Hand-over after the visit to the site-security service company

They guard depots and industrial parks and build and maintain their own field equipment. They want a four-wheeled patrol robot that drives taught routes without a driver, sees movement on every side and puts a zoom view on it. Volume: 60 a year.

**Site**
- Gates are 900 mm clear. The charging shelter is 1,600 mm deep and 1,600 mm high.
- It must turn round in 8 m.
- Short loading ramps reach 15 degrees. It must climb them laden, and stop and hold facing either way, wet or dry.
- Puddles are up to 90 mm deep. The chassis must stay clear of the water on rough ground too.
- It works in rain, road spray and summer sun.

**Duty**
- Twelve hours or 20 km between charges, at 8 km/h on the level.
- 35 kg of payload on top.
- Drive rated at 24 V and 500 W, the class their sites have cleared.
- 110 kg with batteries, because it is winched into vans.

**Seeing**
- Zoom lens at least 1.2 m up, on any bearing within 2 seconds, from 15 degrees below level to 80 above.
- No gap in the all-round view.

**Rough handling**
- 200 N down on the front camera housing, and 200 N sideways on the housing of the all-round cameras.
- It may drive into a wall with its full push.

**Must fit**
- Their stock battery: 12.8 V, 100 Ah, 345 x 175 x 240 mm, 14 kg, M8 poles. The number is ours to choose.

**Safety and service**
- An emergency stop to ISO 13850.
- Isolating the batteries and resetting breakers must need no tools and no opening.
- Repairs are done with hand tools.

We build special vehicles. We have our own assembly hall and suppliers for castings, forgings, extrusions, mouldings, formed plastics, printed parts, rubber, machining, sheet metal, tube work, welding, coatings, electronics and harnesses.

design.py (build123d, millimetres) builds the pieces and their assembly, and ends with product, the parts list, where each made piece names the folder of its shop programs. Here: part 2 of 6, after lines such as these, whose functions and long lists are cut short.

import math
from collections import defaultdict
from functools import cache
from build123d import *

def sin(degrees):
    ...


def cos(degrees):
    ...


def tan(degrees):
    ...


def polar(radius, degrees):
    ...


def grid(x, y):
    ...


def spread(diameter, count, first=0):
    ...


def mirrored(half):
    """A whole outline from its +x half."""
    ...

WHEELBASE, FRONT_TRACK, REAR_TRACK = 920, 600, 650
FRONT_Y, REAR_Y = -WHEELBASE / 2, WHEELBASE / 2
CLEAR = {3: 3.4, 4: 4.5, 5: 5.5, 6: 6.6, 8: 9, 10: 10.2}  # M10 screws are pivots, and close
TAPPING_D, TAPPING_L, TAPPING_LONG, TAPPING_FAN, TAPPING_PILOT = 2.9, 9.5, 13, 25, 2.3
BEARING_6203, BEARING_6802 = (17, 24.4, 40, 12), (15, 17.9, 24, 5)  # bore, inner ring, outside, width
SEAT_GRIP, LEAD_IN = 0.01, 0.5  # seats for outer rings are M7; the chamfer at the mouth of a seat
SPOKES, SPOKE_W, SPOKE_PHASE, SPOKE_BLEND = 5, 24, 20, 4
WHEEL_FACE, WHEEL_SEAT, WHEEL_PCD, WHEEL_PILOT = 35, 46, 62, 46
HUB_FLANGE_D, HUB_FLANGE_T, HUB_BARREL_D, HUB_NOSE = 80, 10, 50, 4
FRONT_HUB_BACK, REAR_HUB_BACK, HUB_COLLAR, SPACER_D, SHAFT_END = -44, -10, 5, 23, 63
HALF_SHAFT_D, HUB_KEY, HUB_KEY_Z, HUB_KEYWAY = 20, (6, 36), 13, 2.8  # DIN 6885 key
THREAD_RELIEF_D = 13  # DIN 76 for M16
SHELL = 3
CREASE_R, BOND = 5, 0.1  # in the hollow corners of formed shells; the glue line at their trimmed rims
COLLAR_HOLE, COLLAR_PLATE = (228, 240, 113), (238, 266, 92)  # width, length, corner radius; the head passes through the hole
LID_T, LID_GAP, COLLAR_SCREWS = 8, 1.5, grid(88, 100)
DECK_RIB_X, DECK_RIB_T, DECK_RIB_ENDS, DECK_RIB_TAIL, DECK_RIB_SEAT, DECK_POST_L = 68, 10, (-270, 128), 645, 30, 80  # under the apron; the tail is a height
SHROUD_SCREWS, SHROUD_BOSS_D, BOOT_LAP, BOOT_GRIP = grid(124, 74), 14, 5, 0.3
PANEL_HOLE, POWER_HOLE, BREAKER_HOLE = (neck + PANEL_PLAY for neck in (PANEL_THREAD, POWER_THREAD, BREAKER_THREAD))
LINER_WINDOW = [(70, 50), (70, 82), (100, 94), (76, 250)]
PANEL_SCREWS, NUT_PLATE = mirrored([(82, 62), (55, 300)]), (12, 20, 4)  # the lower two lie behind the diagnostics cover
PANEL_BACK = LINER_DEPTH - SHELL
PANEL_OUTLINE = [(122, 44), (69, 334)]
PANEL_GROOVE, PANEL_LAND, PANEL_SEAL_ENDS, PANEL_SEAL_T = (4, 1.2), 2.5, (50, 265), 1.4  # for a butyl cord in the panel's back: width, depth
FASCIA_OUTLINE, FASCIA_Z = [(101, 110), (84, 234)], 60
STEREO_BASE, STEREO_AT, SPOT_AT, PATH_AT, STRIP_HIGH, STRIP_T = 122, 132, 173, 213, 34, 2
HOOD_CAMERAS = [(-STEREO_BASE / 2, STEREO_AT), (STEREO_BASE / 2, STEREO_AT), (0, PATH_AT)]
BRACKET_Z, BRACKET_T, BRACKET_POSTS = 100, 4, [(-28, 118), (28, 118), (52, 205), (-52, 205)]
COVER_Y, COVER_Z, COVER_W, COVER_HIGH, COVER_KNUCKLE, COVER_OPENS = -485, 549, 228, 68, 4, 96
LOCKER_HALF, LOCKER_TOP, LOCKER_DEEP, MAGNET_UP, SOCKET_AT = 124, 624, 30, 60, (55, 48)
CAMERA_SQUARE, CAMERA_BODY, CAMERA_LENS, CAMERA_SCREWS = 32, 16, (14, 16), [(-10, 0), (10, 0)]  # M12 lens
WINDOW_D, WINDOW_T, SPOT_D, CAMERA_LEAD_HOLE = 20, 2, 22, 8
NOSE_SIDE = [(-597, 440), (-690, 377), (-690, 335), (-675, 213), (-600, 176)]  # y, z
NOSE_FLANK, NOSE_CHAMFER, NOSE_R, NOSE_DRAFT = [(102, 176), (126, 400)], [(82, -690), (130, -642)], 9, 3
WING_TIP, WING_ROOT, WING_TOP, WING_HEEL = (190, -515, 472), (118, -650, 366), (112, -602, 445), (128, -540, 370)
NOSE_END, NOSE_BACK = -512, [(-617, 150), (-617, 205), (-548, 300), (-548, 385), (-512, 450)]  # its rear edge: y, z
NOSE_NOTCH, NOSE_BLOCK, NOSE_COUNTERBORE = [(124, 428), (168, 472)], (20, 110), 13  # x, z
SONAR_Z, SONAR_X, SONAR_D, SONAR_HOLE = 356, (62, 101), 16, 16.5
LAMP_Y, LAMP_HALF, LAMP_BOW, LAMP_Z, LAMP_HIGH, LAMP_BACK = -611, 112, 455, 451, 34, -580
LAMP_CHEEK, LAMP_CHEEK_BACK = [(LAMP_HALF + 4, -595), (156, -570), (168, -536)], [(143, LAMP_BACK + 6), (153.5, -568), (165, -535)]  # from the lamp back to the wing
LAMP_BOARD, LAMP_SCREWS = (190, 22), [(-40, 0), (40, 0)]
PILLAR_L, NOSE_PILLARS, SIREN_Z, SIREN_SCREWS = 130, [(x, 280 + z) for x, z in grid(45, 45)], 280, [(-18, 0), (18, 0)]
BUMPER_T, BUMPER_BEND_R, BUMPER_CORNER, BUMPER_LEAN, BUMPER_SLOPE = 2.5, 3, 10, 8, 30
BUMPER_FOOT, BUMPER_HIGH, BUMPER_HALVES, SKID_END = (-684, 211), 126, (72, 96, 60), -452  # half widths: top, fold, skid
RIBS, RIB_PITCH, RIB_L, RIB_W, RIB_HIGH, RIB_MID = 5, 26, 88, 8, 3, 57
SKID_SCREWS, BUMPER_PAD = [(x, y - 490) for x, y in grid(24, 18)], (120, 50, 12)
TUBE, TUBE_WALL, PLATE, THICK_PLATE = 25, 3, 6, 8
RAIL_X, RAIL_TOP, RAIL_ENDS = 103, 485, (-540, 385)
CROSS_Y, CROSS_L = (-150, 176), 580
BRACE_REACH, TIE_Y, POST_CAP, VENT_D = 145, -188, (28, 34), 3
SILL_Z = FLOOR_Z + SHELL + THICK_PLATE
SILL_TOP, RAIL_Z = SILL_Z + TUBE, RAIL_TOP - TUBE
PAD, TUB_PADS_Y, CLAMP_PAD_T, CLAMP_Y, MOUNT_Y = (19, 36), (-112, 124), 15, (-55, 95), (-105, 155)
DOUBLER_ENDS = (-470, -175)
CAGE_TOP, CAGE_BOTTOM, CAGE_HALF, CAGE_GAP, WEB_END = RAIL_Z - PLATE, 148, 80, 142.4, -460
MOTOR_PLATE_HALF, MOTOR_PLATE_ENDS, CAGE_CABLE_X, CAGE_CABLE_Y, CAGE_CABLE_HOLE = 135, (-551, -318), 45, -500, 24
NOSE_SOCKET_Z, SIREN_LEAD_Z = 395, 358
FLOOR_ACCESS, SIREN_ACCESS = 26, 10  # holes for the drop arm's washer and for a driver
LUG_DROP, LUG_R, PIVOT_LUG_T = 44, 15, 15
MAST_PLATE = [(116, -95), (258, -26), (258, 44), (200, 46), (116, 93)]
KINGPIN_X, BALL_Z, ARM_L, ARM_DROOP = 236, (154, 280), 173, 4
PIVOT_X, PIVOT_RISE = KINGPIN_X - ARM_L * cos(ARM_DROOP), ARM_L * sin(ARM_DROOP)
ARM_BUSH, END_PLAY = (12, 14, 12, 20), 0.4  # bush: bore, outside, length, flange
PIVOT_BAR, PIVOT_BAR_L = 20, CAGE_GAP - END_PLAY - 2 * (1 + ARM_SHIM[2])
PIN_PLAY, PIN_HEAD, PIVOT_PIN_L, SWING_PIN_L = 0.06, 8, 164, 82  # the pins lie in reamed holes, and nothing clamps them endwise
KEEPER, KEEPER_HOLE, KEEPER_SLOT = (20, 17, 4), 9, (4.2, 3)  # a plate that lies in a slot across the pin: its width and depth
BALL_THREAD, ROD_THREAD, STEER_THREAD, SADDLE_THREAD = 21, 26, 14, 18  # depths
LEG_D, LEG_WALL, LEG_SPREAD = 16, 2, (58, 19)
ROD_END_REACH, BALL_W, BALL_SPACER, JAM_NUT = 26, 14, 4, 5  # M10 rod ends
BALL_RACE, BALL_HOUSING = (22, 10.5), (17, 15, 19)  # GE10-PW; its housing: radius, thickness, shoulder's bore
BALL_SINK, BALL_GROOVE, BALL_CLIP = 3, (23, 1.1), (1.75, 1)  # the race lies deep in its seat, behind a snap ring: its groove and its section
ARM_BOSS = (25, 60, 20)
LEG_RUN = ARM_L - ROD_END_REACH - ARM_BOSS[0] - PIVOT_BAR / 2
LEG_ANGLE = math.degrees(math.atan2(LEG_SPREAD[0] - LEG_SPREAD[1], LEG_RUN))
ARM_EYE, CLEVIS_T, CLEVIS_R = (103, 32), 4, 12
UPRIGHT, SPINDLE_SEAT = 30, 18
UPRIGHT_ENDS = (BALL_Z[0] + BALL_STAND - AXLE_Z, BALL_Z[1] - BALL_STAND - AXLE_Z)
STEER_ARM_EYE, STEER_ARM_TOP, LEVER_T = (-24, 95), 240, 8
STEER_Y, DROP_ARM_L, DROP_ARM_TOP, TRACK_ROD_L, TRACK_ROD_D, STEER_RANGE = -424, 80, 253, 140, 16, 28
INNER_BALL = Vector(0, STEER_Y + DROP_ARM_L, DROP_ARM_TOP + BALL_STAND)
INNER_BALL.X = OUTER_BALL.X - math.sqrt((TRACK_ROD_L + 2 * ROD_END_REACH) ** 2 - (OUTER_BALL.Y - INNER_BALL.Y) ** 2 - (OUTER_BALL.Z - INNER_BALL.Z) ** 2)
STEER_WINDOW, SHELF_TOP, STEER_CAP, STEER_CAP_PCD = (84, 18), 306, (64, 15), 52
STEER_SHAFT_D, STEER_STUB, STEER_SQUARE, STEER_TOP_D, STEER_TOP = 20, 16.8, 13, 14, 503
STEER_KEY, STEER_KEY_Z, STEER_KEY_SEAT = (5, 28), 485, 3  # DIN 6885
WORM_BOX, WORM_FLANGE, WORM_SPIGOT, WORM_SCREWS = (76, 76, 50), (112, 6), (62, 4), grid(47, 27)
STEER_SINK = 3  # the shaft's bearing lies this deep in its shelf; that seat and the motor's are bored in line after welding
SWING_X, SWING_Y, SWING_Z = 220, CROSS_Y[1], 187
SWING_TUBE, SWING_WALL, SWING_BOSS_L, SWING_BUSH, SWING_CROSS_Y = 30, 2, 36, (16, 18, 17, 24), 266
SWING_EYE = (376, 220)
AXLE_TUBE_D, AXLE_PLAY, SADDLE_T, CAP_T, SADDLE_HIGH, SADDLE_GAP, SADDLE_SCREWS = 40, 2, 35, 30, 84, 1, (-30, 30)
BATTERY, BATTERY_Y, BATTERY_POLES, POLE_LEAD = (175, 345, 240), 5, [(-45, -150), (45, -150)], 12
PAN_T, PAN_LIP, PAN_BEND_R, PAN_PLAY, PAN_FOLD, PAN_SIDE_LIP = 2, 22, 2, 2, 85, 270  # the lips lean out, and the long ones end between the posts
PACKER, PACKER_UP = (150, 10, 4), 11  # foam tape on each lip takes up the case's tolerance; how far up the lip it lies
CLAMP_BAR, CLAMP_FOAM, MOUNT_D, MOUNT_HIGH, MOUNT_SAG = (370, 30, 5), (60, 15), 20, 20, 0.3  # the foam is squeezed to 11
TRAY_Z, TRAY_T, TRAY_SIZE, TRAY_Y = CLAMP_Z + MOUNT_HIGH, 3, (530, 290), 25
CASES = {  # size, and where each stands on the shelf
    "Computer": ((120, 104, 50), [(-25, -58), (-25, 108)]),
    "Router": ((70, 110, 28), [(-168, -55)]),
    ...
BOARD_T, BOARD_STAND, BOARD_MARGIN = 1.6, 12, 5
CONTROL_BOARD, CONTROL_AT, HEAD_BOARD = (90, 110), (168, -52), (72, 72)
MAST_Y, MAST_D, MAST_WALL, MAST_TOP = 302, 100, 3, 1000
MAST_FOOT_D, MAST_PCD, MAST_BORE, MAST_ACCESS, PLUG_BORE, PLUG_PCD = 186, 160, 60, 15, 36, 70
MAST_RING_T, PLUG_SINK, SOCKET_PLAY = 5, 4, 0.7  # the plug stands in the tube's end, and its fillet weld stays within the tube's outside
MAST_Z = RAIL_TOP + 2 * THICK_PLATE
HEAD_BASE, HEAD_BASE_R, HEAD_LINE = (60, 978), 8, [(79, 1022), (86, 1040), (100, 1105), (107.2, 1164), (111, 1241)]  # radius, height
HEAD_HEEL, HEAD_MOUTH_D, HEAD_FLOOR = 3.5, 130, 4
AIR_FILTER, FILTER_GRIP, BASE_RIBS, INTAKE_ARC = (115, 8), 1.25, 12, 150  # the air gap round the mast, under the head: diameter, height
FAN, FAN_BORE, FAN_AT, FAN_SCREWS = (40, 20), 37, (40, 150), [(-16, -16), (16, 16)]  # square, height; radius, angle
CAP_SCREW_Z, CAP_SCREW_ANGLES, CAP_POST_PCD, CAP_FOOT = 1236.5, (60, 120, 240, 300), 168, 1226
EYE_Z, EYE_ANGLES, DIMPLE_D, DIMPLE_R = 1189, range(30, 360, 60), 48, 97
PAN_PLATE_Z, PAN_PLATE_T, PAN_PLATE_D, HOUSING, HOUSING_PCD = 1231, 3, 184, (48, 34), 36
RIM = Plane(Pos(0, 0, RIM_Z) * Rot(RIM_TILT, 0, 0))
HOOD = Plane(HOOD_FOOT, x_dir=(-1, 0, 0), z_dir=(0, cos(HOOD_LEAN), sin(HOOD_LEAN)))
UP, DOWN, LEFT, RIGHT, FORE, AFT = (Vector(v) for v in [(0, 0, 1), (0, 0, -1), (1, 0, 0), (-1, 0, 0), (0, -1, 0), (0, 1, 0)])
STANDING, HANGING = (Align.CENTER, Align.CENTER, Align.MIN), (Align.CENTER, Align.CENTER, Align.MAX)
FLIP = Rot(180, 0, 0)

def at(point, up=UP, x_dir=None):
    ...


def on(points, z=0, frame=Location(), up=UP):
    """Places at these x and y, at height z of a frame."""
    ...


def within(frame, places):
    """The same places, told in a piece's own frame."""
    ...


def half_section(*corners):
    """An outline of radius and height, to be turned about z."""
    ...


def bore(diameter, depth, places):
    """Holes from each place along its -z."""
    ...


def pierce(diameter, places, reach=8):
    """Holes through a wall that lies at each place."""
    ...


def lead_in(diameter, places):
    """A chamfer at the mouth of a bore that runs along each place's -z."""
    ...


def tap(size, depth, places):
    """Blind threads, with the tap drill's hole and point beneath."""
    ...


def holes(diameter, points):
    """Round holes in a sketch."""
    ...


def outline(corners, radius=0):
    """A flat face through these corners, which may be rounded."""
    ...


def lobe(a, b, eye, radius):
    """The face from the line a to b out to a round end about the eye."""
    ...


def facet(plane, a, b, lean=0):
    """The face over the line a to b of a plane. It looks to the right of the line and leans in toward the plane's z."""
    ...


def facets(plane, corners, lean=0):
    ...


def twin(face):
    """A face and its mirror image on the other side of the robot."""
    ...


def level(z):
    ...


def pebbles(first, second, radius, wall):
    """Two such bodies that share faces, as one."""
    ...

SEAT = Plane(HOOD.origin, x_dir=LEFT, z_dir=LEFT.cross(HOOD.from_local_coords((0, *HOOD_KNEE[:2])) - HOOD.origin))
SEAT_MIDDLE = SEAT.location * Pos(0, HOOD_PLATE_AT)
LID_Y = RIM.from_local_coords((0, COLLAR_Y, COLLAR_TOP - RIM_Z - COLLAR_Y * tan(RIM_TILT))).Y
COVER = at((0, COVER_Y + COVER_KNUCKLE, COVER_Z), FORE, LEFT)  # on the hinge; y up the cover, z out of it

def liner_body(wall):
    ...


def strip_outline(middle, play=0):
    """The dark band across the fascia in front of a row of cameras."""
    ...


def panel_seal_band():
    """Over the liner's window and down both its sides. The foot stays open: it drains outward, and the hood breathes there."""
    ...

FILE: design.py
def make_panel_seal():
    """As pressed into its groove. It stays soft, so it doesn't bow the panel, which can be peeled off again."""
    band = panel_seal_band()
    with BuildPart() as seal:
        extrude(band, amount=PANEL_SEAL_T, dir=UP)
    return seal.part


def make_camera_panel():
    """The back of the hood's recess: the fascia for cameras and lamp, and the locker under it."""
    room, cover, groove = liner_body(SHELL + 0.4), within(HOOD, [COVER])[0], panel_seal_band()
    face, seat = Plane(cover).offset(COVER_KNUCKLE), FASCIA_Z + STRIP_T
    low, high = -COVER_KNUCKLE - 0.5, COVER_HIGH + 0.5
    with BuildPart() as panel:
        with BuildSketch(face):  # the locker
            with Locations((0, LOCKER_TOP - COVER_Z)):
                Rectangle(2 * LOCKER_HALF, 110, align=(Align.CENTER, Align.MAX))
        extrude(amount=-80)
        add(room, mode=Mode.INTERSECT)
        with BuildSketch(Plane.XY.offset(PANEL_BACK)):
            add(outline(mirrored(PANEL_OUTLINE), 6))
        extrude(amount=-SHELL)
        with BuildSketch(Plane.XY.offset(PANEL_BACK - SHELL)):
            add(outline(mirrored(FASCIA_OUTLINE), 5))
        extrude(amount=FASCIA_Z - PANEL_BACK + SHELL)
        with BuildSketch(Plane.XY.offset(FASCIA_Z)):
            add([strip_outline(y, 0.3) for y in (STEREO_AT, PATH_AT)])
        extrude(amount=STRIP_T, mode=Mode.SUBTRACT)
        bore(WINDOW_D + 0.4, WINDOW_T + 1, on(HOOD_CAMERAS, seat - 1, up=DOWN))
        pierce(WINDOW_D - 4, on(HOOD_CAMERAS, seat), 12)
        pierce(SPOT_D + 0.4, on([(0, SPOT_AT)], seat), 12)
        with BuildSketch(Plane.XY.offset(PANEL_BACK)):  # hollow from behind
            add(outline(mirrored([(x - 5, y + 5 * way) for (x, y), way in zip(FASCIA_OUTLINE, (1, -1))]), 3))
        extrude(amount=seat + WINDOW_T + 2 - PANEL_BACK, mode=Mode.SUBTRACT)
        with BuildSketch(face.offset(-LOCKER_DEEP - SHELL)):
            with Locations((0, 52)):
                RectangleRounded(2 * LINER_WINDOW[0][0], 30, 4)
        extrude(amount=-40, mode=Mode.SUBTRACT)
        with BuildSketch(Plane.XY.offset(seat + WINDOW_T + 1)):  # posts for the camera bracket
            with Locations(*BRACKET_POSTS):
                Circle(5)
        extrude(amount=BRACKET_Z - seat - WINDOW_T - 1)
        bore(TAPPING_PILOT, TAPPING_LONG - 2, on(BRACKET_POSTS, BRACKET_Z))
        with BuildSketch(face):  # the cover's rebate
            with Locations((0, (low + high) / 2)):
                Rectangle(COVER_W + 1, high - low)
        extrude(amount=-SHELL, mode=Mode.SUBTRACT)
        with BuildSketch(face):
            Rectangle(COVER_W + 1, -2 * low)
        extrude(amount=-2 * COVER_KNUCKLE - 1, mode=Mode.SUBTRACT)
        with BuildSketch(face):  # the service bay
            with Locations((0, 33)):
                RectangleRounded(COVER_W - 44, 52, 4)
        extrude(amount=-LOCKER_DEEP, mode=Mode.SUBTRACT)
        extrude(groove.moved(Pos(0, 0, PANEL_BACK)), amount=PANEL_GROOVE[1], dir=DOWN, mode=Mode.SUBTRACT)
        bore(CLEAR[3], SHELL, on(PANEL_SCREWS, PANEL_BACK))
        bore(7, LOCKER_DEEP, on(PANEL_SCREWS, PANEL_BACK - SHELL))
        bore(12.4, 60, [cover * Pos(*SOCKET_AT, COVER_KNUCKLE)])
        bore(6.2, 3, on([(s * (COVER_W / 2 - 11), MAGNET_UP) for s in (1, -1)], COVER_KNUCKLE - SHELL, cover))
        bore(3.1, 2 * LOCKER_HALF + 2, [cover * at((LOCKER_HALF + 1, 0, 0), LEFT)])
    return panel.part


def make_diagnostics_cover():
    top = COVER_KNUCKLE
    with BuildPart() as cover:
        with BuildSketch(Plane.XY.offset(top)):
            Rectangle(COVER_W, COVER_HIGH, align=(Align.CENTER, Align.MIN))
        extrude(amount=-SHELL)
        with BuildSketch(Plane.YZ):
            Circle(COVER_KNUCKLE)
        extrude(amount=COVER_W / 2, both=True)
        with BuildSketch(Plane.XY.offset(top - SHELL)):  # the finger pocket
            with Locations((0, 47)):
                Trapezoid(58, 18, 60, rotation=180)
        extrude(amount=-9)
        with BuildSketch(Plane.XY.offset(top)):
            with Locations((0, 47)):
                Trapezoid(50, 13, 60, rotation=180)
        extrude(amount=-10, mode=Mode.SUBTRACT)
        bore(3.3, 14, [at((s * COVER_W / 2, 0, 0), LEFT * s) for s in (1, -1)])
        bore(9.3, 0.8, on([(s * (COVER_W / 2 - 11), MAGNET_UP) for s in (1, -1)], top - SHELL, up=DOWN))  # for the magnets' steel washers
    return cover.part


def make_stereo_strip():
    with BuildPart() as strip:
        with BuildSketch():
            add(strip_outline(STEREO_AT))
            holes(WINDOW_D + 4, HOOD_CAMERAS[:2])
        extrude(amount=STRIP_T)
    return strip.part


def make_path_strip():
    with BuildPart() as strip:
        with BuildSketch():
            add(strip_outline(PATH_AT))
            holes(WINDOW_D + 4, HOOD_CAMERAS[2:])
        extrude(amount=STRIP_T)
    return strip.part


def make_camera_bracket():
    """One stiff plate holds the stereo pair and the path camera in line."""
    with BuildPart() as bracket:
        with BuildSketch():
            add(outline(mirrored([(82, STEREO_AT - 24), (82, STEREO_AT + 20), (58, PATH_AT + 20)]), 6))
            holes(CLEAR[3], [(x + u, y + v) for x, y in HOOD_CAMERAS for u, v in CAMERA_SCREWS])
            holes(CLEAR[3], BRACKET_POSTS)
            holes(CAMERA_LEAD_HOLE, HOOD_CAMERAS)
            holes(32, [(0, SPOT_AT)])
        extrude(amount=BRACKET_T)
    return bracket.part


# ================================================================ nose, status lamp and bumper
CAGE_FRONT = FRONT_Y - CAGE_GAP / 2 - PLATE
NOSE_SEAT = CAGE_FRONT - PILLAR_L
NOSE_SOCKET = at((CAGE_CABLE_X, CAGE_FRONT, NOSE_SOCKET_Z), FORE, LEFT)
LAMP_PLACE = at((0, LAMP_BACK, LAMP_Z), FORE, LEFT)
LAMP_ARC = math.degrees(math.asin(LAMP_HALF / LAMP_BOW))
SONAR_PLACES = [at((s * SONAR_X[0], NOSE_CHAMFER[0][1], SONAR_Z), FORE) for s in (1, -1)]
SONAR_PLACES += [at((s * SONAR_X[1], NOSE_CHAMFER[0][1] + SONAR_X[1] - NOSE_CHAMFER[0][0], SONAR_Z), (s, -1, 0)) for s in (1, -1)]


NOSE = Plane((0, NOSE_END, 0), x_dir=LEFT, z_dir=FORE)  # the nose is formed lying on its back; y is the height


@cache
def nose_body(wall):
    tip, root, top, heel = (Vector(p) for p in (WING_TIP, WING_ROOT, WING_TOP, WING_HEEL))
    side, flank = facets(Plane.YZ, NOSE_SIDE), facet(Plane.XZ.offset(-NOSE_CHAMFER[1][1]), *NOSE_FLANK, NOSE_DRAFT)
    common = [side[0], facet(Plane.YZ, (NOSE_END + 40, 0), (NOSE_END + 40, 1)), *twin(Plane(root, z_dir=(tip - root).cross(top - root)))]
    snout = [*side[1:], *twin(flank), *twin(facet(Plane.XY, *NOSE_CHAMFER))]
    wing = [*twin(Plane(root, z_dir=(heel - root).cross(tip - root))), level(335), facet(Plane.YZ, (-660, 1), (-660, 0))]
    return NOSE.to_local_coords(pebbles(common + snout, common + wing, NOSE_R, wall))


def nose_notch(grow=0):
    """The opening for the lamp's housing, seen from the front."""
    (x0, z0), (x1, z1) = NOSE_NOTCH
    return outline(mirrored([(x0 + grow * tan(22.5), z0 - grow), (x1 + grow * (1 + tan(22.5)) + 20, z1 + 20)]), 8 + grow)


NOSE_SEATS = [at((x, NOSE_SEAT, z), FORE) for x, z in NOSE_PILLARS]


def make_nose():
    outside, inside = nose_body(0), nose_body(SHELL)
    with BuildPart() as nose:
        add(outside)
        add(inside, mode=Mode.SUBTRACT)
        with BuildSketch(Plane.YZ):
            edge = [(z, NOSE_END - y) for y, z in NOSE_BACK]
            add(outline([*edge, (NOSE_NOTCH[1][1], 0), (NOSE_NOTCH[1][1], 200), (edge[0][0], 200)]))
        extrude(amount=300, both=True, mode=Mode.INTERSECT)
        extrude(nose_notch(), amount=200, dir=UP, mode=Mode.SUBTRACT)
        pierce(NOSE_COUNTERBORE, within(NOSE, NOSE_SEATS), 30)
        pierce(SONAR_HOLE, within(NOSE, SONAR_PLACES), 10)
    return nose.part


def make_nose_block():
    """Bonded into the nose; it takes two pillars. z runs forward from their ends."""
    seat = at((NOSE_PILLARS[1][0], NOSE_SEAT, SIREN_Z), FORE, LEFT)
    room, spots = nose_body(SHELL).moved(seat.inverse() * NOSE.location), [(0, z - SIREN_Z) for _, z in NOSE_PILLARS[1:3]]
    with BuildPart() as block:
        with BuildSketch():
            SlotOverall(NOSE_BLOCK[1], NOSE_BLOCK[0], rotation=90)
            holes(CLEAR[6], spots)
        extrude(amount=30)
        add(room, mode=Mode.INTERSECT)
        bore(NOSE_COUNTERBORE, 25, on(spots, 30))
    return block.part


def lamp_plan(inset, half, back):
    """The lamp's outline from above: its bowed front, set in by inset, and straight sides back to y = back."""
    r = LAMP_BOW - inset
    corner = LAMP_Y + LAMP_BOW - math.sqrt(r**2 - half**2)
    front = Edge.make_three_point_arc((-half, corner), (0, LAMP_Y + inset), (half, corner))
    return Face(Wire([*Wire.make_polygon([(half, corner), (half, back), (-half, back), (-half, corner)], close=False).edges(), front]))


def make_lamp_housing():
    """It carries the skin on across the nose's notch. Its cheeks sweep back from the lamp, and are bonded on the wings."""
    foot, notch = LAMP_Z - LAMP_HIGH / 2, Solid.extrude(nose_notch(-0.2), UP * 200)
    with BuildPart() as housing:
        add(NOSE.from_local_coords((nose_body(0) - nose_body(SHELL)) & notch))
        split(bisect_by=Plane.XZ.offset(-LAMP_BACK - 6))
        with BuildSketch(Plane.XY.offset(foot - 3)) as plan:
            add(outline(mirrored(LAMP_CHEEK)))
            add(outline(mirrored(LAMP_CHEEK_BACK)), mode=Mode.SUBTRACT)
            fillet([corner for corner in plan.vertices() if round(abs(corner.X), 1) in (LAMP_CHEEK[1][0], LAMP_CHEEK_BACK[1][0])], 20)
            add(lamp_plan(0.5, LAMP_HALF + 4, LAMP_BACK + 6))
        extrude(amount=60)
        add(NOSE.from_local_coords(nose_body(0) - notch), mode=Mode.SUBTRACT)
        split(bisect_by=RIM.offset(-SHELL - 0.3), keep=Keep.BOTTOM)
        with BuildSketch(Plane.XY.offset(foot - 0.3)):  # the lens's rebate
            add(lamp_plan(-9, LAMP_HALF + 1, LAMP_BACK))
            add(lamp_plan(SHELL, LAMP_HALF + 2, LAMP_BACK + 1), mode=Mode.SUBTRACT)
        extrude(amount=LAMP_HIGH + 0.6, mode=Mode.SUBTRACT)
        with BuildSketch(Plane.XY.offset(foot + 3)):  # room for the board
            add(lamp_plan(-9, LAMP_HALF - 5, LAMP_BACK))
        extrude(amount=LAMP_HIGH - 6, mode=Mode.SUBTRACT)
        with Locations(*on(LAMP_SCREWS, 0, LAMP_PLACE)):
            Cylinder(3.5, 3, align=STANDING)
        bore(TAPPING_PILOT, 9, on(LAMP_SCREWS, 3, LAMP_PLACE))
        pierce(12, [LAMP_PLACE], 18)
    return housing.solids().sort_by(SortBy.VOLUME)[-1]


def make_lamp_lens():
    """An acrylic strip, bent hot. Its middle is at the origin, and it looks along z."""
    with BuildPart() as lens:
        with BuildSketch(Plane(Pos(0, 0, -LAMP_BOW) * Rot(0, -LAMP_ARC, 0) * Plane.YZ.location)):
            with Locations((0, LAMP_BOW - SHELL / 2)):
                Rectangle(LAMP_HIGH, SHELL)
        revolve(axis=Axis((0, 0, -LAMP_BOW), AFT), revolution_arc=2 * LAMP_ARC)
    return lens.part


BUMPER = at((0, *BUMPER_FOOT), (0, -cos(BUMPER_LEAN), -sin(BUMPER_LEAN)), LEFT)  # y up its face, z out of it
BUMPER_BENDS = (90 - BUMPER_LEAN - BUMPER_SLOPE, BUMPER_SLOPE)


def past_bend(frame, angle):
    """The frame on the far side of a bend that starts at its x axis and folds what lies at -y toward -z."""
    return frame * Pos(0, 0, -BUMPER_BEND_R) * Rot(angle, 0, 0) * Pos(0, 0, BUMPER_BEND_R)


SLOPE_START = past_bend(Location(), BUMPER_BENDS[0])
SLOPE_L = ((BUMPER * past_bend(SLOPE_START, BUMPER_BENDS[1])).position.Z - CAGE_BOTTOM) / sin(BUMPER_SLOPE)
SKID_START = past_bend(SLOPE_START * Pos(0, -SLOPE_L), BUMPER_BENDS[1])
SKID_Y = (BUMPER * SKID_START).position.Y
RIB_PLACES = [((k - (RIBS - 1) / 2) * RIB_PITCH, RIB_MID) for k in range(RIBS)]


def make_bumper():
    top, fold, skid = BUMPER_HALVES
    with BuildPart() as bumper:
        with BuildSketch() as face:
            add(outline(mirrored([(fold, 0), (top, BUMPER_HIGH)])))
            fillet(face.vertices().group_by(Axis.Y)[-1], BUMPER_CORNER)
        with BuildSketch(Plane(SLOPE_START)):
            add(outline(mirrored([(skid, -SLOPE_L), (fold, 0)])))
        with BuildSketch(Plane(SKID_START)):
            add(outline(mirrored([(skid, SKID_Y - SKID_END), (skid, 0)])))
            holes(CLEAR[8], [(x, SKID_Y - y) for x, y in SKID_SCREWS])
        extrude(amount=BUMPER_T)
        for frame, half, angle in zip((Location(), SLOPE_START * Pos(0, -SLOPE_L)), (fold, skid), BUMPER_BENDS):
            edge = Face(Wire.make_polygon([(x, 0, z + BUMPER_T / 2) for x, z in grid(half, BUMPER_T / 2)]))
            add(Solid.revolve(edge, angle, Axis((0, 0, -BUMPER_BEND_R), LEFT)).moved(frame))
        for z, mode in ((BUMPER_T, Mode.ADD), (0, Mode.SUBTRACT)):  # embossed ribs
            with BuildSketch(Plane.XY.offset(z)):
                with Locations(*RIB_PLACES):
                    SlotOverall(RIB_L + 2 * RIB_HIGH, RIB_W + 2 * RIB_HIGH, rotation=90)
            extrude(amount=RIB_HIGH, taper=45, mode=mode)
    return bumper.part


def make_bumper_pad():
    """It passes a knock from the bumper to the nose's blocks and pillars."""
    with BuildPart() as pad:
        with BuildSketch():
            RectangleRounded(*BUMPER_PAD[:2], 6)
        extrude(amount=BUMPER_PAD[2])
    return pad.part


# ================================================================ frame: welded aluminium
def square_tube(size, wall, length, vent=False):
    """A sawn length of square tube along z. One that is welded shut has a vent in its +y wall."""
    with BuildPart() as tube:
        with BuildSketch():
            RectangleRounded(size, size, 2)
            Rectangle(size - 2 * wall, size - 2 * wall, mode=Mode.SUBTRACT)
        extrude(amount=length)
        if vent:
            bore(VENT_D, wall, [tube_vent(size, length)])
    return tube.part


def tube_vent(size, length):
    return at((0, size / 2, length / 2), AFT)


RAIL_L, POST_L, SILL_L, TIE_L = RAIL_ENDS[1] - RAIL_ENDS[0], RAIL_Z - SILL_TOP, CROSS_Y[1] - CROSS_Y[0] - TUBE, 2 * RAIL_X - TUBE
BRACE_L, DOUBLER_L = BRACE_REACH / sin(45) - TUBE, DOUBLER_ENDS[1] - DOUBLER_ENDS[0]
HOOD_POST_TOP = SEAT_MIDDLE * Pos(0, 0, MOUNT_SAG - SHELL - MOUNT_HIGH - THICK_PLATE)
HOOD_POST_L, HOOD_POST_MITRE = HOOD_POST_TOP.position.Z - RAIL_TOP - TUBE, SEAT.z_dir.get_angle(UP)


def make_rail():
    return square_tube(TUBE, TUBE_WALL, RAIL_L)


def make_rail_doubler():
    return square_tube(TUBE, TUBE_WALL, DOUBLER_L)


def make_post():
    return square_tube(TUBE, TUBE_WALL, POST_L, vent=True)


def make_sill():
    return square_tube(TUBE, TUBE_WALL, SILL_L, vent=True)


def make_rail_tie():
    return square_tube(TUBE, TUBE_WALL, TIE_L, vent=True)


def make_brace():
    """From a post up to the rail that overhangs it; its long side is +y."""
    tube = square_tube(TUBE, TUBE_WALL, BRACE_L + 2 * TUBE, vent=True)
    with BuildPart() as brace:
        add(tube.moved(Pos(0, 0, -TUBE)))
        split(bisect_by=Plane((0, 0, 0), z_dir=(0, 1, 1)))
        split(bisect_by=Plane((0, 0, BRACE_L), z_dir=(0, 1, -1)))
    return brace.part


def make_hood_post():
    """It stands on a rail's doubler, and carries the deck under the hood on a rubber buffer."""
    tube = square_tube(TUBE, TUBE_WALL, HOOD_POST_L + TUBE)
    with BuildPart() as post:
        add(tube)
        split(bisect_by=Plane((0, 0, HOOD_POST_L), z_dir=-SEAT.z_dir))
    return post.part


def make_deck_post():
    """It stands on the rails' tie, and carries one of the deck's ribs on a rubber buffer."""
    return square_tube(TUBE, TUBE_WALL, DECK_POST_L)


def make_cross_member():
    return square_tube(TUBE, TUBE_WALL, CROSS_L)


def tapped_pad(size, thickness=THICK_PLATE):
    with BuildPart() as pad:
        with BuildSketch():
            RectangleRounded(*size, 2)
            holes(6, [(0, 0)])
        extrude(amount=thickness)
    return pad.part


def make_frame_pad():
    return tapped_pad(PAD)


def make_clamp_pad():
    return tapped_pad(PAD, CLAMP_PAD_T)


def make_post_cap():
    return tapped_pad(POST_CAP)


def make_mast_plate():
    """It carries the mast, and on its wings the rear dampers; the wings close the tub's windows for them."""
    with BuildPart() as plate:
        with BuildSketch():
            add(outline(mirrored(MAST_PLATE), 6))
            holes(MAST_BORE, [(0, 0)])
            holes(8, spread(MAST_PCD, 6))
        extrude(amount=THICK_PLATE)
    return plate.part


def make_motor_plate():
    """The cage's roof. It closes the tub's front window."""
    front, rear = MOTOR_PLATE_ENDS
    with BuildPart() as plate:
        with BuildSketch():
            with Locations((0, (front + rear) / 2)):
                RectangleRounded(2 * MOTOR_PLATE_HALF, rear - front, 12)
            holes(WORM_SPIGOT[0], [(0, STEER_Y)])
            holes(6, [(x, STEER_Y + y) for x, y in WORM_SCREWS])
            holes(5, [(x, FRONT_Y + y) for x, y in SHROUD_SCREWS])
            holes(CAGE_CABLE_HOLE, [(CAGE_CABLE_X, CAGE_CABLE_Y)])
        extrude(amount=PLATE)
        lead_in(WORM_SPIGOT[0], [Pos(0, STEER_Y, PLATE)])
    return plate.part


PIVOTS = [(s * PIVOT_X, z + PIVOT_RISE) for s in (1, -1) for z in BALL_Z]
BULKHEAD = mirrored([(CAGE_HALF, CAGE_BOTTOM), (CAGE_HALF, CAGE_TOP)])


def keeper_edge(bush):
    """How far above a pin's axis its keeper begins."""
    return bush[0] / 2 - KEEPER_SLOT[1] + 0.1


def make_front_bulkhead():
    with BuildPart() as plate:
        with BuildSketch():
            add(outline(BULKHEAD, 3))
            holes(ARM_BUSH[0], PIVOTS)
            holes(6, [*NOSE_PILLARS, *[(x, z + keeper_edge(ARM_BUSH) + KEEPER_HOLE) for x, z in PIVOTS]])
            holes(CLEAR[4], [(x, SIREN_Z) for x, _ in SIREN_SCREWS])
            holes(PANEL_HOLE, [(CAGE_CABLE_X, NOSE_SOCKET_Z)])
            holes(CAGE_CABLE_HOLE, [(CAGE_CABLE_X, SIREN_LEAD_Z)])
        extrude(amount=PLATE)
        lead_in(ARM_BUSH[0], on(PIVOTS, PLATE))
    return plate.part


def make_rear_bulkhead():
    with BuildPart() as plate:
        with BuildSketch():
            add(outline(BULKHEAD, 3))
            holes(ARM_BUSH[0], PIVOTS)
            holes(SIREN_ACCESS, [(x, SIREN_Z) for x, _ in SIREN_SCREWS])
            with Locations((0, DROP_ARM_TOP - LEVER_T / 2)):  # the window's ends are the steering stops
                RectangleRounded(*STEER_WINDOW, 4, mode=Mode.SUBTRACT)
            holes(80, [(0, 385)])
        extrude(amount=PLATE)
    return plate.part


def make_cage_web():
    with BuildPart() as web:
        with BuildSketch():
            add(outline([(y, z) for z, ends in ((CAGE_BOTTOM + THICK_PLATE, 1), (CAGE_TOP, -1)) for y in (CAGE_FRONT + PLATE, WEB_END)[::ends]], 2))
        extrude(amount=PLATE)
    return web.part

def make_cage_floor():
    with BuildPart() as floor:
        with BuildSketch():
            with Locations((0, FRONT_Y)):
                RectangleRounded(80, CAGE_GAP, 2)
            holes(8, SKID_SCREWS)
            holes(FLOOR_ACCESS, [(0, STEER_Y)])
        extrude(amount=THICK_PLATE)
    return floor.part


def make_bearing_shelf():
    rear = FRONT_Y + CAGE_GAP / 2
    with BuildPart() as shelf:
        with BuildSketch():
            with Locations((0, (WEB_END + rear) / 2 - STEER_Y)):
                RectangleRounded(76, rear - WEB_END, 2)
            holes(32, [(0, 0)])
            holes(5, spread(STEER_CAP_PCD, 4, 45))
        extrude(amount=PLATE)
        bore(BEARING_6203[2], STEER_SINK, [Pos(0, 0, PLATE)])
        lead_in(BEARING_6203[2], [Pos(0, 0, PLATE)])
    return shelf.part


def lug(foot, eye, radius, hole, thickness):
    with BuildPart() as plate:
        with BuildSketch():
            add(lobe(*foot, eye, radius))
            holes(hole, [eye])
        extrude(amount=thickness)
    return plate.part


def make_damper_lug():
    return lug([(-LUG_R, LUG_DROP), (LUG_R, LUG_DROP)], (0, 0), LUG_R - 1, CLEAR[10], PLATE)


def make_pivot_lug():
    plate = lug([(-TUBE / 2, SILL_Z - SWING_Z), (TUBE / 2, SILL_Z - SWING_Z)], (0, 0), LUG_R, SWING_BUSH[0], PIVOT_LUG_T)
    with BuildPart() as pivot_lug:
        add(plate)
        lead_in(SWING_BUSH[0], [Pos(0, 0, PIVOT_LUG_T)])
        bore(6, PIVOT_LUG_T, [Pos(0, keeper_edge(SWING_BUSH) + KEEPER_HOLE, PIVOT_LUG_T)])
    return pivot_lug.part


PAN_INSIDE = (BATTERY[0] + 2 * PAN_PLAY, BATTERY[1] + 2 * PAN_PLAY)
PAN_RELIEF = 6  # the short lips stop this far short of the corners
PAN_FLOOR = tuple(size - 2 * PAN_BEND_R for size in PAN_INSIDE)
PAN_LIPS = [(PAN_FLOOR[0] - 2 * PAN_RELIEF, PAN_FLOOR[1] / 2), (PAN_SIDE_LIP, PAN_FLOOR[0] / 2)] * 2  # length, and how far from the middle
PACKER_PLACES = [Rot(0, 0, 90 * k) * Pos(0, reach, PAN_BEND_R + PAN_T) * Rot(PAN_FOLD, 0, 0) * Pos(0, PACKER_UP, -PAN_BEND_R) for k, (_, reach) in enumerate(PAN_LIPS)]


def flange(width, high, thickness, radius, angle=90):
    """A bend and its leg. It starts at the x axis and rises on the +y side."""
    centre = Axis((0, 0, radius + thickness), LEFT)
    edge = Face(Wire.make_polygon([(x, 0, z + thickness / 2) for x, z in grid(width / 2, thickness / 2)]))
    return Solid.revolve(edge, angle, centre) + Solid.extrude(edge.rotate(centre, angle), Vector(0, cos(angle), sin(angle)) * (high - radius - thickness))


def make_battery_pan():
    x, y = PAN_FLOOR
    with BuildPart() as pan:
        Box(x, y, PAN_T, align=STANDING)
        for k, (length, reach) in enumerate(PAN_LIPS):
            add(flange(length, PAN_LIP, PAN_T, PAN_BEND_R, PAN_FOLD).moved(Rot(0, 0, 90 * k) * Pos(0, reach)))
        with BuildSketch():  # lightening and drain
            RectangleRounded(x - 60, y - 110, 15)
        extrude(amount=PAN_T, mode=Mode.SUBTRACT)
    return pan.part


def make_battery_pad():
    with BuildPart() as pad:
        with BuildSketch():
            RectangleRounded(CLAMP_FOAM[0], CLAMP_BAR[1], 4)
        extrude(amount=CLAMP_FOAM[1])
    return pad.part


def make_battery_clamp():
    with BuildPart() as bar:
        with BuildSketch():
            RectangleRounded(*CLAMP_BAR[:2], 4)
            holes(CLEAR[6], mirrored([(RAIL_X, 0)]))
        extrude(amount=CLAMP_BAR[2])
    return bar.part


def case_screws(name):
    (x, y, _), _ = CASES[name]
    return grid(x / 2 - 8, y / 2 - 8) if x > 60 else [(0, 8 - y / 2), (0, y / 2 - 8)]


def board_screws(size):
    return grid(size[0] / 2 - BOARD_MARGIN, size[1] / 2 - BOARD_MARGIN)


CASE_SCREWS = [(x + u, y + v) for name, (_, spots) in CASES.items() for x, y in spots for u, v in case_screws(name)]
CONTROL_SCREWS = [(CONTROL_AT[0] + u, CONTROL_AT[1] + v) for u, v in board_screws(CONTROL_BOARD)]
MOUNTS, CLAMP_SCREWS = ([(s * RAIL_X, y) for s in (1, -1) for y in row] for row in (MOUNT_Y, CLAMP_Y))


def make_electronics_shelf():
    with BuildPart() as shelf:
        with BuildSketch():
            with Locations((0, TRAY_Y)):
                RectangleRounded(*TRAY_SIZE, 12)
            holes(CLEAR[6], MOUNTS)
            holes(CLEAR[4], CASE_SCREWS)
            holes(CLEAR[3], CONTROL_SCREWS)
        extrude(amount=TRAY_T)
    return shelf.part


# ================================================================ front suspension and steering
def sleeve(outside, inside, length):
    with BuildPart() as part:
        revolve(half_section((inside / 2, 0), (outside / 2, 0), (outside / 2, length), (inside / 2, length)), Axis.Z)
    return part.part


PIVOT_BAR_ENDS = [at((0, s * PIVOT_BAR_L / 2, 0), AFT * s) for s in (1, -1)]


def make_pivot_bar():
    with BuildPart() as bar:
        Box(PIVOT_BAR, PIVOT_BAR_L, PIVOT_BAR)
        bore(ARM_BUSH[1], PIVOT_BAR_L, PIVOT_BAR_ENDS[:1])
        lead_in(ARM_BUSH[1], PIVOT_BAR_ENDS)
    return bar.part


LEG_L = LEG_RUN / cos(LEG_ANGLE)
LEG_VENT = at((LEG_L / 4, -LEG_D / 2, 0), FORE)


def make_wishbone_leg():
    with BuildPart() as leg:
        with BuildSketch(Plane.YZ.offset(-LEG_D)):
            Circle(LEG_D / 2)
            holes(LEG_D - 2 * LEG_WALL, [(0, 0)])
        extrude(amount=LEG_L + 2 * LEG_D)
        for x, keep in ((0, Keep.TOP), (LEG_L, Keep.BOTTOM)):
            split(bisect_by=Plane((x, 0, 0), z_dir=(cos(LEG_ANGLE), sin(LEG_ANGLE), 0)), keep=keep)
        bore(VENT_D, LEG_D / 2, [LEG_VENT])
    return leg.part


def make_wishbone_boss():
    with BuildPart() as boss:
        Box(*ARM_BOSS)
        bore(10, ARM_BOSS[0], [at((ARM_BOSS[0] / 2, 0, 0), LEFT)])
    return boss.part


def make_lower_boss():
    with BuildPart() as boss:
        Box(*ARM_BOSS)
    return boss.part


def make_ball_housing():
    """The end of a lower wishbone. The wheel's load pushes the ball joint's race up against its shoulder; a snap ring holds it when the wheel hangs."""
    (radius, thickness, shoulder), (race_d, race_w) = BALL_HOUSING, BALL_RACE
    with BuildPart() as housing:
        with BuildSketch():
            add(lobe((-ROD_END_REACH, -radius - 3), (-ROD_END_REACH, radius + 3), (0, 0), radius))
            holes(shoulder, [(0, 0)])
        extrude(amount=thickness)
        bore(race_d - SEAT_GRIP, BALL_SINK + race_w, [FLIP])
        bore(*BALL_GROOVE, [Pos(0, 0, BALL_SINK)])
        lead_in(race_d - SEAT_GRIP, [FLIP])
    return housing.part


def make_wishbone_lug():
    end = ARM_L - ROD_END_REACH
    return lug([(end - ARM_BOSS[0], ARM_BOSS[2] / 2), (end - 1, ARM_BOSS[2] / 2)], ARM_EYE, CLEVIS_R, CLEAR[10], CLEVIS_T)


def kept_pin(bush, length):
    """A ground pin for this bush. Its keeper lies on z = 0, in the slot on its +y side."""
    r, tip, (slot_w, slot_deep) = (bush[0] - PIN_PLAY) / 2, PIN_HEAD - length, KEEPER_SLOT
    with BuildPart() as pin:
        revolve(half_section((0, tip), (r - 1, tip), (r, tip + 1), (r, PIN_HEAD - 0.5), (r - 0.5, PIN_HEAD), (0, PIN_HEAD)), Axis.Z)
        with Locations((0, bush[0] / 2, KEEPER[2] / 2)):
            Box(bush[0], 2 * slot_deep, slot_w, mode=Mode.SUBTRACT)
    return pin.part


def make_pivot_pin():
    return kept_pin(ARM_BUSH, PIVOT_PIN_L)


def make_keeper():
    """It keeps a pivot pin from sliding and turning."""
    with BuildPart() as keeper:
        with BuildSketch():
            RectangleRounded(*KEEPER[:2], 2, align=(Align.CENTER, Align.MIN))
            holes(CLEAR[6], [(0, KEEPER_HOLE)])
        extrude(amount=KEEPER[2])
    return keeper.part


def make_ball_spacer():
    return sleeve(13, CLEAR[10], BALL_SPACER)


def make_upright():
    low, high = UPRIGHT_ENDS
    with BuildPart() as upright:
        with Locations((0, 0, low)):
            Box(UPRIGHT, UPRIGHT, high - low, align=STANDING)
        bore(SPINDLE_SEAT, UPRIGHT, [at((-UPRIGHT / 2, 0, 0), RIGHT)])
        lead_in(SPINDLE_SEAT, [at((s * UPRIGHT / 2, 0, 0), LEFT * s) for s in (1, -1)])
        tap(10, BALL_THREAD, [at((0, 0, high)), at((0, 0, low), DOWN)])
    return upright.part


def make_steering_arm():
    return lug([(3 - UPRIGHT / 2, UPRIGHT / 2), (UPRIGHT / 2 - 3, UPRIGHT / 2)], STEER_ARM_EYE, CLEVIS_R, CLEAR[10], LEVER_T)


SPINDLE_HEAD = KINGPIN_X - UPRIGHT / 2 - FRONT_TRACK / 2
THREAD_START = WHEEL_FACE + HUB_COLLAR - 0.5


def make_stub_axle():
    seat, journal, end = SPINDLE_SEAT / 2 + 0.02, BEARING_6203[0] / 2, SPINDLE_HEAD + UPRIGHT - 1
    with BuildPart() as axle:
        revolve(half_section((0, SPINDLE_HEAD - 5), (12, SPINDLE_HEAD - 5), (12, SPINDLE_HEAD), (seat, SPINDLE_HEAD), (seat, end - 1), (journal, end), (journal, WHEEL_FACE + 0.5),
                             (THREAD_RELIEF_D / 2, WHEEL_FACE + 0.5), (THREAD_RELIEF_D / 2, THREAD_START), (8, THREAD_START), (8, SHAFT_END - 1.5), (6.5, SHAFT_END), (0, SHAFT_END)), Axis.Z)
    return axle.part


def hub_outside(back):
    """From the back face round to the pilot's tip."""
    barrel, flange_r, pilot, under = HUB_BARREL_D / 2, HUB_FLANGE_D / 2, WHEEL_PILOT / 2 - 0.05, WHEEL_FACE - HUB_FLANGE_T
    return [(barrel - 1, back), (barrel, back + 1), (barrel, under), (flange_r, under), (flange_r, WHEEL_FACE), (pilot, WHEEL_FACE), (pilot, WHEEL_FACE + HUB_NOSE - 0.5), (pilot - 0.5, WHEEL_FACE + HUB_NOSE)]


def make_front_hub():
    _, _, seat, width = BEARING_6203
    r, nose, back = (seat - SEAT_GRIP) / 2, WHEEL_FACE + HUB_NOSE, FRONT_HUB_BACK
    with BuildPart() as hub:
        revolve(half_section(*hub_outside(back), (r + 0.5, nose), (r, nose - 0.5), (r, WHEEL_FACE - width), (17, WHEEL_FACE - width), (17, back + width), (r, back + width), (r, back + 0.5), (r + 0.5, back)), Axis.Z)
        bore(8, HUB_FLANGE_T, on(spread(WHEEL_PCD, SPOKES), WHEEL_FACE))
    return hub.part


def make_rear_hub():
    r, nose = HALF_SHAFT_D / 2, WHEEL_FACE + HUB_NOSE
    with BuildPart() as hub:
        revolve(half_section(*hub_outside(REAR_HUB_BACK), (r + 0.5, nose), (r, nose - 0.5), (r, REAR_HUB_BACK + 0.5), (r + 0.5, REAR_HUB_BACK)), Axis.Z)
        bore(8, HUB_FLANGE_T, on(spread(WHEEL_PCD, SPOKES), WHEEL_FACE))
        Box(r + HUB_KEYWAY, HUB_KEY[0], 4 * nose, align=(Align.MIN, Align.CENTER, Align.CENTER), mode=Mode.SUBTRACT)  # DIN 6885 keyway
    return hub.part


def make_hub_collar():
    return sleeve(SPACER_D, 17.2, HUB_COLLAR)


def make_hub_spacer():
    return sleeve(SPACER_D, 17.2, WHEEL_FACE - FRONT_HUB_BACK - 2 * BEARING_6203[3])


STEER_SEAT = SHELF_TOP - STEER_SINK
STEER_FOOT, STEER_SHOULDER, STEER_NECK = DROP_ARM_TOP - LEVER_T + 0.5, STEER_SEAT + BEARING_6203[3], RAIL_Z - 1


def make_steering_shaft():
    stub, journal, top, neck = STEER_STUB / 2, BEARING_6203[0] / 2, STEER_TOP_D / 2 - 0.02, STEER_NECK
    with BuildPart() as shaft:
        revolve(half_section((0, STEER_FOOT), (stub - 0.5, STEER_FOOT), (stub, STEER_FOOT + 0.5), (stub, DROP_ARM_TOP + 2), (journal, DROP_ARM_TOP + 3), (journal, STEER_SHOULDER), (STEER_SHAFT_D / 2, STEER_SHOULDER),
                             (STEER_SHAFT_D / 2, neck), (top, neck), (top, STEER_TOP - 1), (top - 1, STEER_TOP), (0, STEER_TOP)), Axis.Z)
        with Locations((0, 0, DROP_ARM_TOP + 1)), PolarLocations(STEER_SQUARE / 2 + 5, 4):  # the square for the drop arm
            Box(10, 20, 20, align=HANGING, mode=Mode.SUBTRACT)
        with BuildSketch(Plane.YZ.offset(STEER_TOP_D / 2 - STEER_KEY_SEAT)):  # DIN 6885 key seat
            with Locations((0, STEER_KEY_Z)):
                SlotOverall(STEER_KEY[1], STEER_KEY[0], rotation=90)
        extrude(amount=5, mode=Mode.SUBTRACT)
        tap(8, STEER_THREAD, [at((0, 0, STEER_FOOT), DOWN)])
    return shaft.part


def make_steering_spacer():
    return sleeve(SPACER_D, 17.2, STEER_SEAT - DROP_ARM_TOP)


def make_bearing_cap():
    """The bearing stands out of it, and centres it in the shelf."""
    (outside, high), (_, _, seat, width) = STEER_CAP, BEARING_6203
    r, deep = (seat - SEAT_GRIP) / 2, width - STEER_SINK
    with BuildPart() as cap:
        revolve(half_section((r + 0.5, 0), (outside / 2, 0), (outside / 2, high), (16, high), (16, deep), (r, deep), (r, 0.5)), Axis.Z)
        bore(CLEAR[5], high, on(spread(STEER_CAP_PCD, 4, 45), high))
    return cap.part


def make_drop_arm():
    with BuildPart() as arm:
        with BuildSketch():
            with Locations((0, DROP_ARM_L / 2)):
                SlotCenterToCenter(DROP_ARM_L - 6, 30, rotation=90)
            with Locations((0, DROP_ARM_L)):
                SlotCenterToCenter(2 * INNER_BALL.X, 26)
            Circle(15)
            holes(CLEAR[10], mirrored([(INNER_BALL.X, DROP_ARM_L)]))
            with BuildSketch(mode=Mode.SUBTRACT):
                Circle(STEER_STUB / 2 + 0.2)
                Rectangle(STEER_SQUARE + 0.1, STEER_SQUARE + 0.1, mode=Mode.INTERSECT)
        extrude(amount=LEVER_T)
    return arm.part


def make_track_rod():
    """The toe is set by half turns of a rod end, 0.45 degrees each, and kept by the jam nuts."""
    r, half = TRACK_ROD_D / 2, TRACK_ROD_L / 2
    with BuildPart() as rod:
        revolve(half_section((0, -half), (r, -half), (r, half), (0, half)), Axis.Z)
        tap(10, ROD_THREAD, [Pos(0, 0, half), FLIP * Pos(0, 0, half)])
    return rod.part


# ================================================================ swing arm
SADDLE_Y = REAR_Y - SADDLE_GAP / 2 - SADDLE_T
TRAILING_L, SWING_CROSS_L = SADDLE_Y - SWING_Y - SWING_TUBE / 2, 2 * SWING_X - SWING_TUBE
SWING_BOSS_ENDS = [at((s * SWING_BOSS_L / 2, 0, 0), LEFT * s) for s in (1, -1)]


def make_swing_boss():
    with BuildPart() as boss:
        Box(SWING_BOSS_L, SWING_TUBE, SWING_TUBE)
        bore(SWING_BUSH[1], SWING_BOSS_L, SWING_BOSS_ENDS[:1])
        lead_in(SWING_BUSH[1], SWING_BOSS_ENDS)
    return boss.part


def make_trailing_tube():
    return square_tube(SWING_TUBE, SWING_WALL, TRAILING_L, vent=True)


def make_swing_cross_tube():
    return square_tube(SWING_TUBE, SWING_WALL, SWING_CROSS_L, vent=True)


def make_swing_lug():
    return lug([(-20, SWING_Z + SWING_TUBE / 2 - SWING_EYE[1]), (20, SWING_Z + SWING_TUBE / 2 - SWING_EYE[1])], (0, 0), CLEVIS_R, CLEAR[10], CLEVIS_T)


def make_swing_pin():
    return kept_pin(SWING_BUSH, SWING_PIN_L)


def axle_block(thickness):
    """Half of a split clamp. The axle runs along z, and the block lies at -y of it."""
    with BuildPart() as block:
        with BuildSketch():
            with Locations((0, -SADDLE_GAP / 2)):
                Rectangle(SADDLE_HIGH, thickness, align=(Align.CENTER, Align.MAX))
            holes(AXLE_TUBE_D, [(0, 0)])
        extrude(amount=SWING_TUBE / 2, both=True)
    return block.part


def make_axle_saddle():
    block = axle_block(SADDLE_T)
    with BuildPart() as saddle:
        add(block)
        tap(8, SADDLE_THREAD, [at((x, -SADDLE_GAP / 2, 0), AFT) for x in SADDLE_SCREWS])
    return saddle.part


def make_axle_cap():
    block = axle_block(CAP_T)
    with BuildPart() as cap:
        add(block)
        bore(CLEAR[8], CAP_T, [at((x, -SADDLE_GAP / 2, 0), AFT) for x in SADDLE_SCREWS])
    return cap.part


# ================================================================ mast and head
MAST_L = MAST_TOP - THICK_PLATE + PLUG_SINK - MAST_Z
PLUG_SCREWS = spread(PLUG_PCD, 3, 90)


def make_mast_tube():
    return sleeve(MAST_D, MAST_D - 2 * MAST_WALL, MAST_L)


def make_mast_foot():
    with BuildPart() as foot:
        with BuildSketch():
            Circle(MAST_FOOT_D / 2)
            holes(MAST_D - 20, [(0, 0)])
            holes(CLEAR[8], spread(MAST_PCD, 6))
        extrude(amount=THICK_PLATE)
    return foot.part


def make_mast_ring():
    """The deck's collar is screwed down on it, over a gasket. The lid covers the holes through which the mast's screws are driven."""
    with BuildPart() as collar:
        with BuildSketch():
            RectangleRounded(*COLLAR_PLATE)
            holes(4, COLLAR_SCREWS)
            with Locations((0, MAST_Y - LID_Y)):
                holes(MAST_D + 0.4, [(0, 0)])
                holes(MAST_ACCESS, spread(MAST_PCD, 6))
        extrude(amount=MAST_RING_T)
    return collar.part


def make_mast_plug():
    with BuildPart() as plug:
        with BuildSketch():
            Circle(MAST_D / 2 - MAST_WALL - 0.2)
            holes(PLUG_BORE, [(0, 0)])
            holes(6, PLUG_SCREWS)
        extrude(amount=THICK_PLATE)
    return plug.part


def radial(radius, angle, z):
    """A place on the head that looks outward; its y is up."""
    return at((*polar(radius, angle), z), (*polar(1, angle), 0), (*polar(1, angle + 90), 0))


BELLY = Plane((0, 0, HEAD_LINE[-1][1] - BOND), x_dir=LEFT, z_dir=DOWN)  # the head's shell is formed upside down


@cache
def head_body(wall):
    (heel, foot), *belly, (r, top) = HEAD_LINE
    past = Vector(r, top) + (Vector(r, top) - belly[-1]) / 2  # the side runs on past the rim
    with BuildPart() as body:
        with BuildSketch(Plane.XZ):
            with BuildLine():
                side = Line(past, belly[-1])
                for point in (*belly[-2::-1], (heel, foot + HEAD_HEEL)):
                    side = TangentArc(side @ 1, point, tangent=side % 1)
                side = TangentArc(side @ 1, (heel - HEAD_HEEL / tan((side % 1).get_angle(RIGHT) / 2), foot), tangent=side % 1)
                Polyline(side @ 1, (-20, foot), (-20, past.Y), past)
            make_face()
            if wall:
                offset(amount=-wall)
            split(bisect_by=Plane.YZ)
        revolve(axis=Axis.Z)
    return BELLY.to_local_coords(body.part)


EYES = [radial(DIMPLE_R, a, EYE_Z) for a in EYE_ANGLES]
CAP_SCREWS = [radial(HEAD_LINE[-1][0] + 0.1, a, CAP_SCREW_Z) for a in CAP_SCREW_ANGLES]


def make_head_shell():
    outside, inside = head_body(0), head_body(SHELL)
    with BuildPart() as shell:
        add(outside)
        add(inside, mode=Mode.SUBTRACT)
        split(bisect_by=Plane.XY)
        pierce(HEAD_MOUTH_D, within(BELLY, [Pos(0, 0, HEAD_LINE[0][1])]))
        pierce(DIMPLE_D, within(BELLY, EYES), 20)
        pierce(CLEAR[3], within(BELLY, CAP_SCREWS))
    return shell.part


FAN_PLACE = Rot(0, 0, FAN_AT[1]) * Pos(FAN_AT[0], 0, HEAD_LINE[0][1] + SHELL)


def make_head_base():
    """The cone under the head's shell, on ribs round the socket for the mast. The gap between cone and mast lets air in under the fan, and out on the far side."""
    (r0, z0), (r1, z1), socket, mouth = HEAD_BASE, HEAD_LINE[0], MAST_D / 2 + SOCKET_PLAY, HEAD_MOUTH_D / 2 - BOND
    gap, low, floor, top = AIR_FILTER[0] / 2, z0 + AIR_FILTER[1], MAST_TOP + HEAD_FLOOR, z1 + SHELL
    in_cone = lambda z: (r0 - 1.5 + (r1 - r0 - 1.5) * (z - z0) / (z1 - z0 - 1), z)
    intake = FAN_AT[1] - INTAKE_ARC / 2
    with BuildPart() as base:
        with BuildSketch(Plane.XZ) as side:
            add(outline([(gap - 10, z0), (r0, z0), (r1 - 1.5, z1 - 1), (r1 - 2.5, z1), (mouth, z1), (mouth, top), (mouth - SHELL, top), (mouth - SHELL, z1 - SHELL), (r1 - 5.5, z1 - SHELL),
                         (r0 + 0.3, low), (gap - 10, low)]))
            fillet(side.vertices().sort_by_distance((r0, z0))[0], HEAD_BASE_R)
            add(outline([(0, z0), (gap, z0), (gap, low), (0, low)]), mode=Mode.SUBTRACT)
        revolve(axis=Axis.Z)
        revolve(half_section((socket + 1, low), (socket + SHELL, low), (socket + SHELL, floor), (PLUG_BORE / 2, floor), (PLUG_BORE / 2, MAST_TOP), (socket, MAST_TOP), (socket, low + 1)), Axis.Z)
        for k in range(BASE_RIBS):  # those at the intake's ends rise to its roof
            with BuildSketch(Plane.XZ.rotated((0, 0, intake + k * 360 / BASE_RIBS))):
                add(outline([(socket + 2, low), in_cone(low), in_cone(floor), (socket + 2, floor)]))
                if k in (0, INTAKE_ARC * BASE_RIBS / 360):
                    add(outline([(socket + 2, floor), in_cone(floor), in_cone(z1 - 2), (mouth - 1, z1 - 2), (mouth - 1, top), (socket + 2, top)]))
            extrude(amount=SHELL / 2, both=True)
        roof = half_section((socket, floor), (socket + SHELL, floor), (socket + SHELL, z1), (mouth - 1, z1), (mouth - 1, top), (socket, top))
        revolve(roof.rotate(Axis.Z, intake), Axis.Z, INTAKE_ARC)
        with Locations(FAN_PLACE):  # the fan's seat, open to the intake
            Box(FAN[0], FAN[0], top - floor, align=HANGING)
            with Locations((0, 0, -SHELL)):
                Box(FAN[0] / 2, 24, top - floor - SHELL, align=(Align.MIN, Align.CENTER, Align.MAX), mode=Mode.SUBTRACT)
        bore(FAN_BORE, top - floor, [FAN_PLACE])
        bore(TAPPING_PILOT, TAPPING_L, on(FAN_SCREWS, 0, FAN_PLACE))
        bore(CLEAR[6], HEAD_FLOOR, on(PLUG_SCREWS, floor))
    return base.part


def make_air_filter():
    """A strip of open-cell foam, wound once round the mast and pushed up into the head's air gap; it is pulled out by one end for washing."""
    (outside, high), inside = AIR_FILTER, MAST_D / 2 - FILTER_GRIP
    with BuildPart() as strip:
        revolve(half_section((inside, 0), (outside / 2 + FILTER_GRIP, 0), (outside / 2 + FILTER_GRIP, high), (inside, high)), Axis.Z, 359.5)
    return strip.part


def make_camera_bezel():
    """The dimple round a head camera's window, flush with the shell. z looks outward from the glass."""
    skin, r, glass = head_body(0).moved(EYES[0].inverse() * BELLY.location), DIMPLE_D / 2 - 0.1, WINDOW_D / 2 + 0.2
    with BuildPart() as bezel:
        revolve(half_section((glass - 2.2, -4), (glass + 3, -4), (r, 4), (r, 15), (r - 0.8, 15), (r - 0.8, 8), (glass, 0), (glass, -WINDOW_T), (glass - 2.2, -WINDOW_T)), Axis.Z)
        add(skin, mode=Mode.INTERSECT)
    return bezel.part


CAP_SPIGOT = HEAD_LINE[-1][0] - SHELL - 0.8
PAN_PLATE_TOP = PAN_PLATE_Z + PAN_PLATE_T
CAP_POSTS = spread(CAP_POST_PCD, 3, 30)
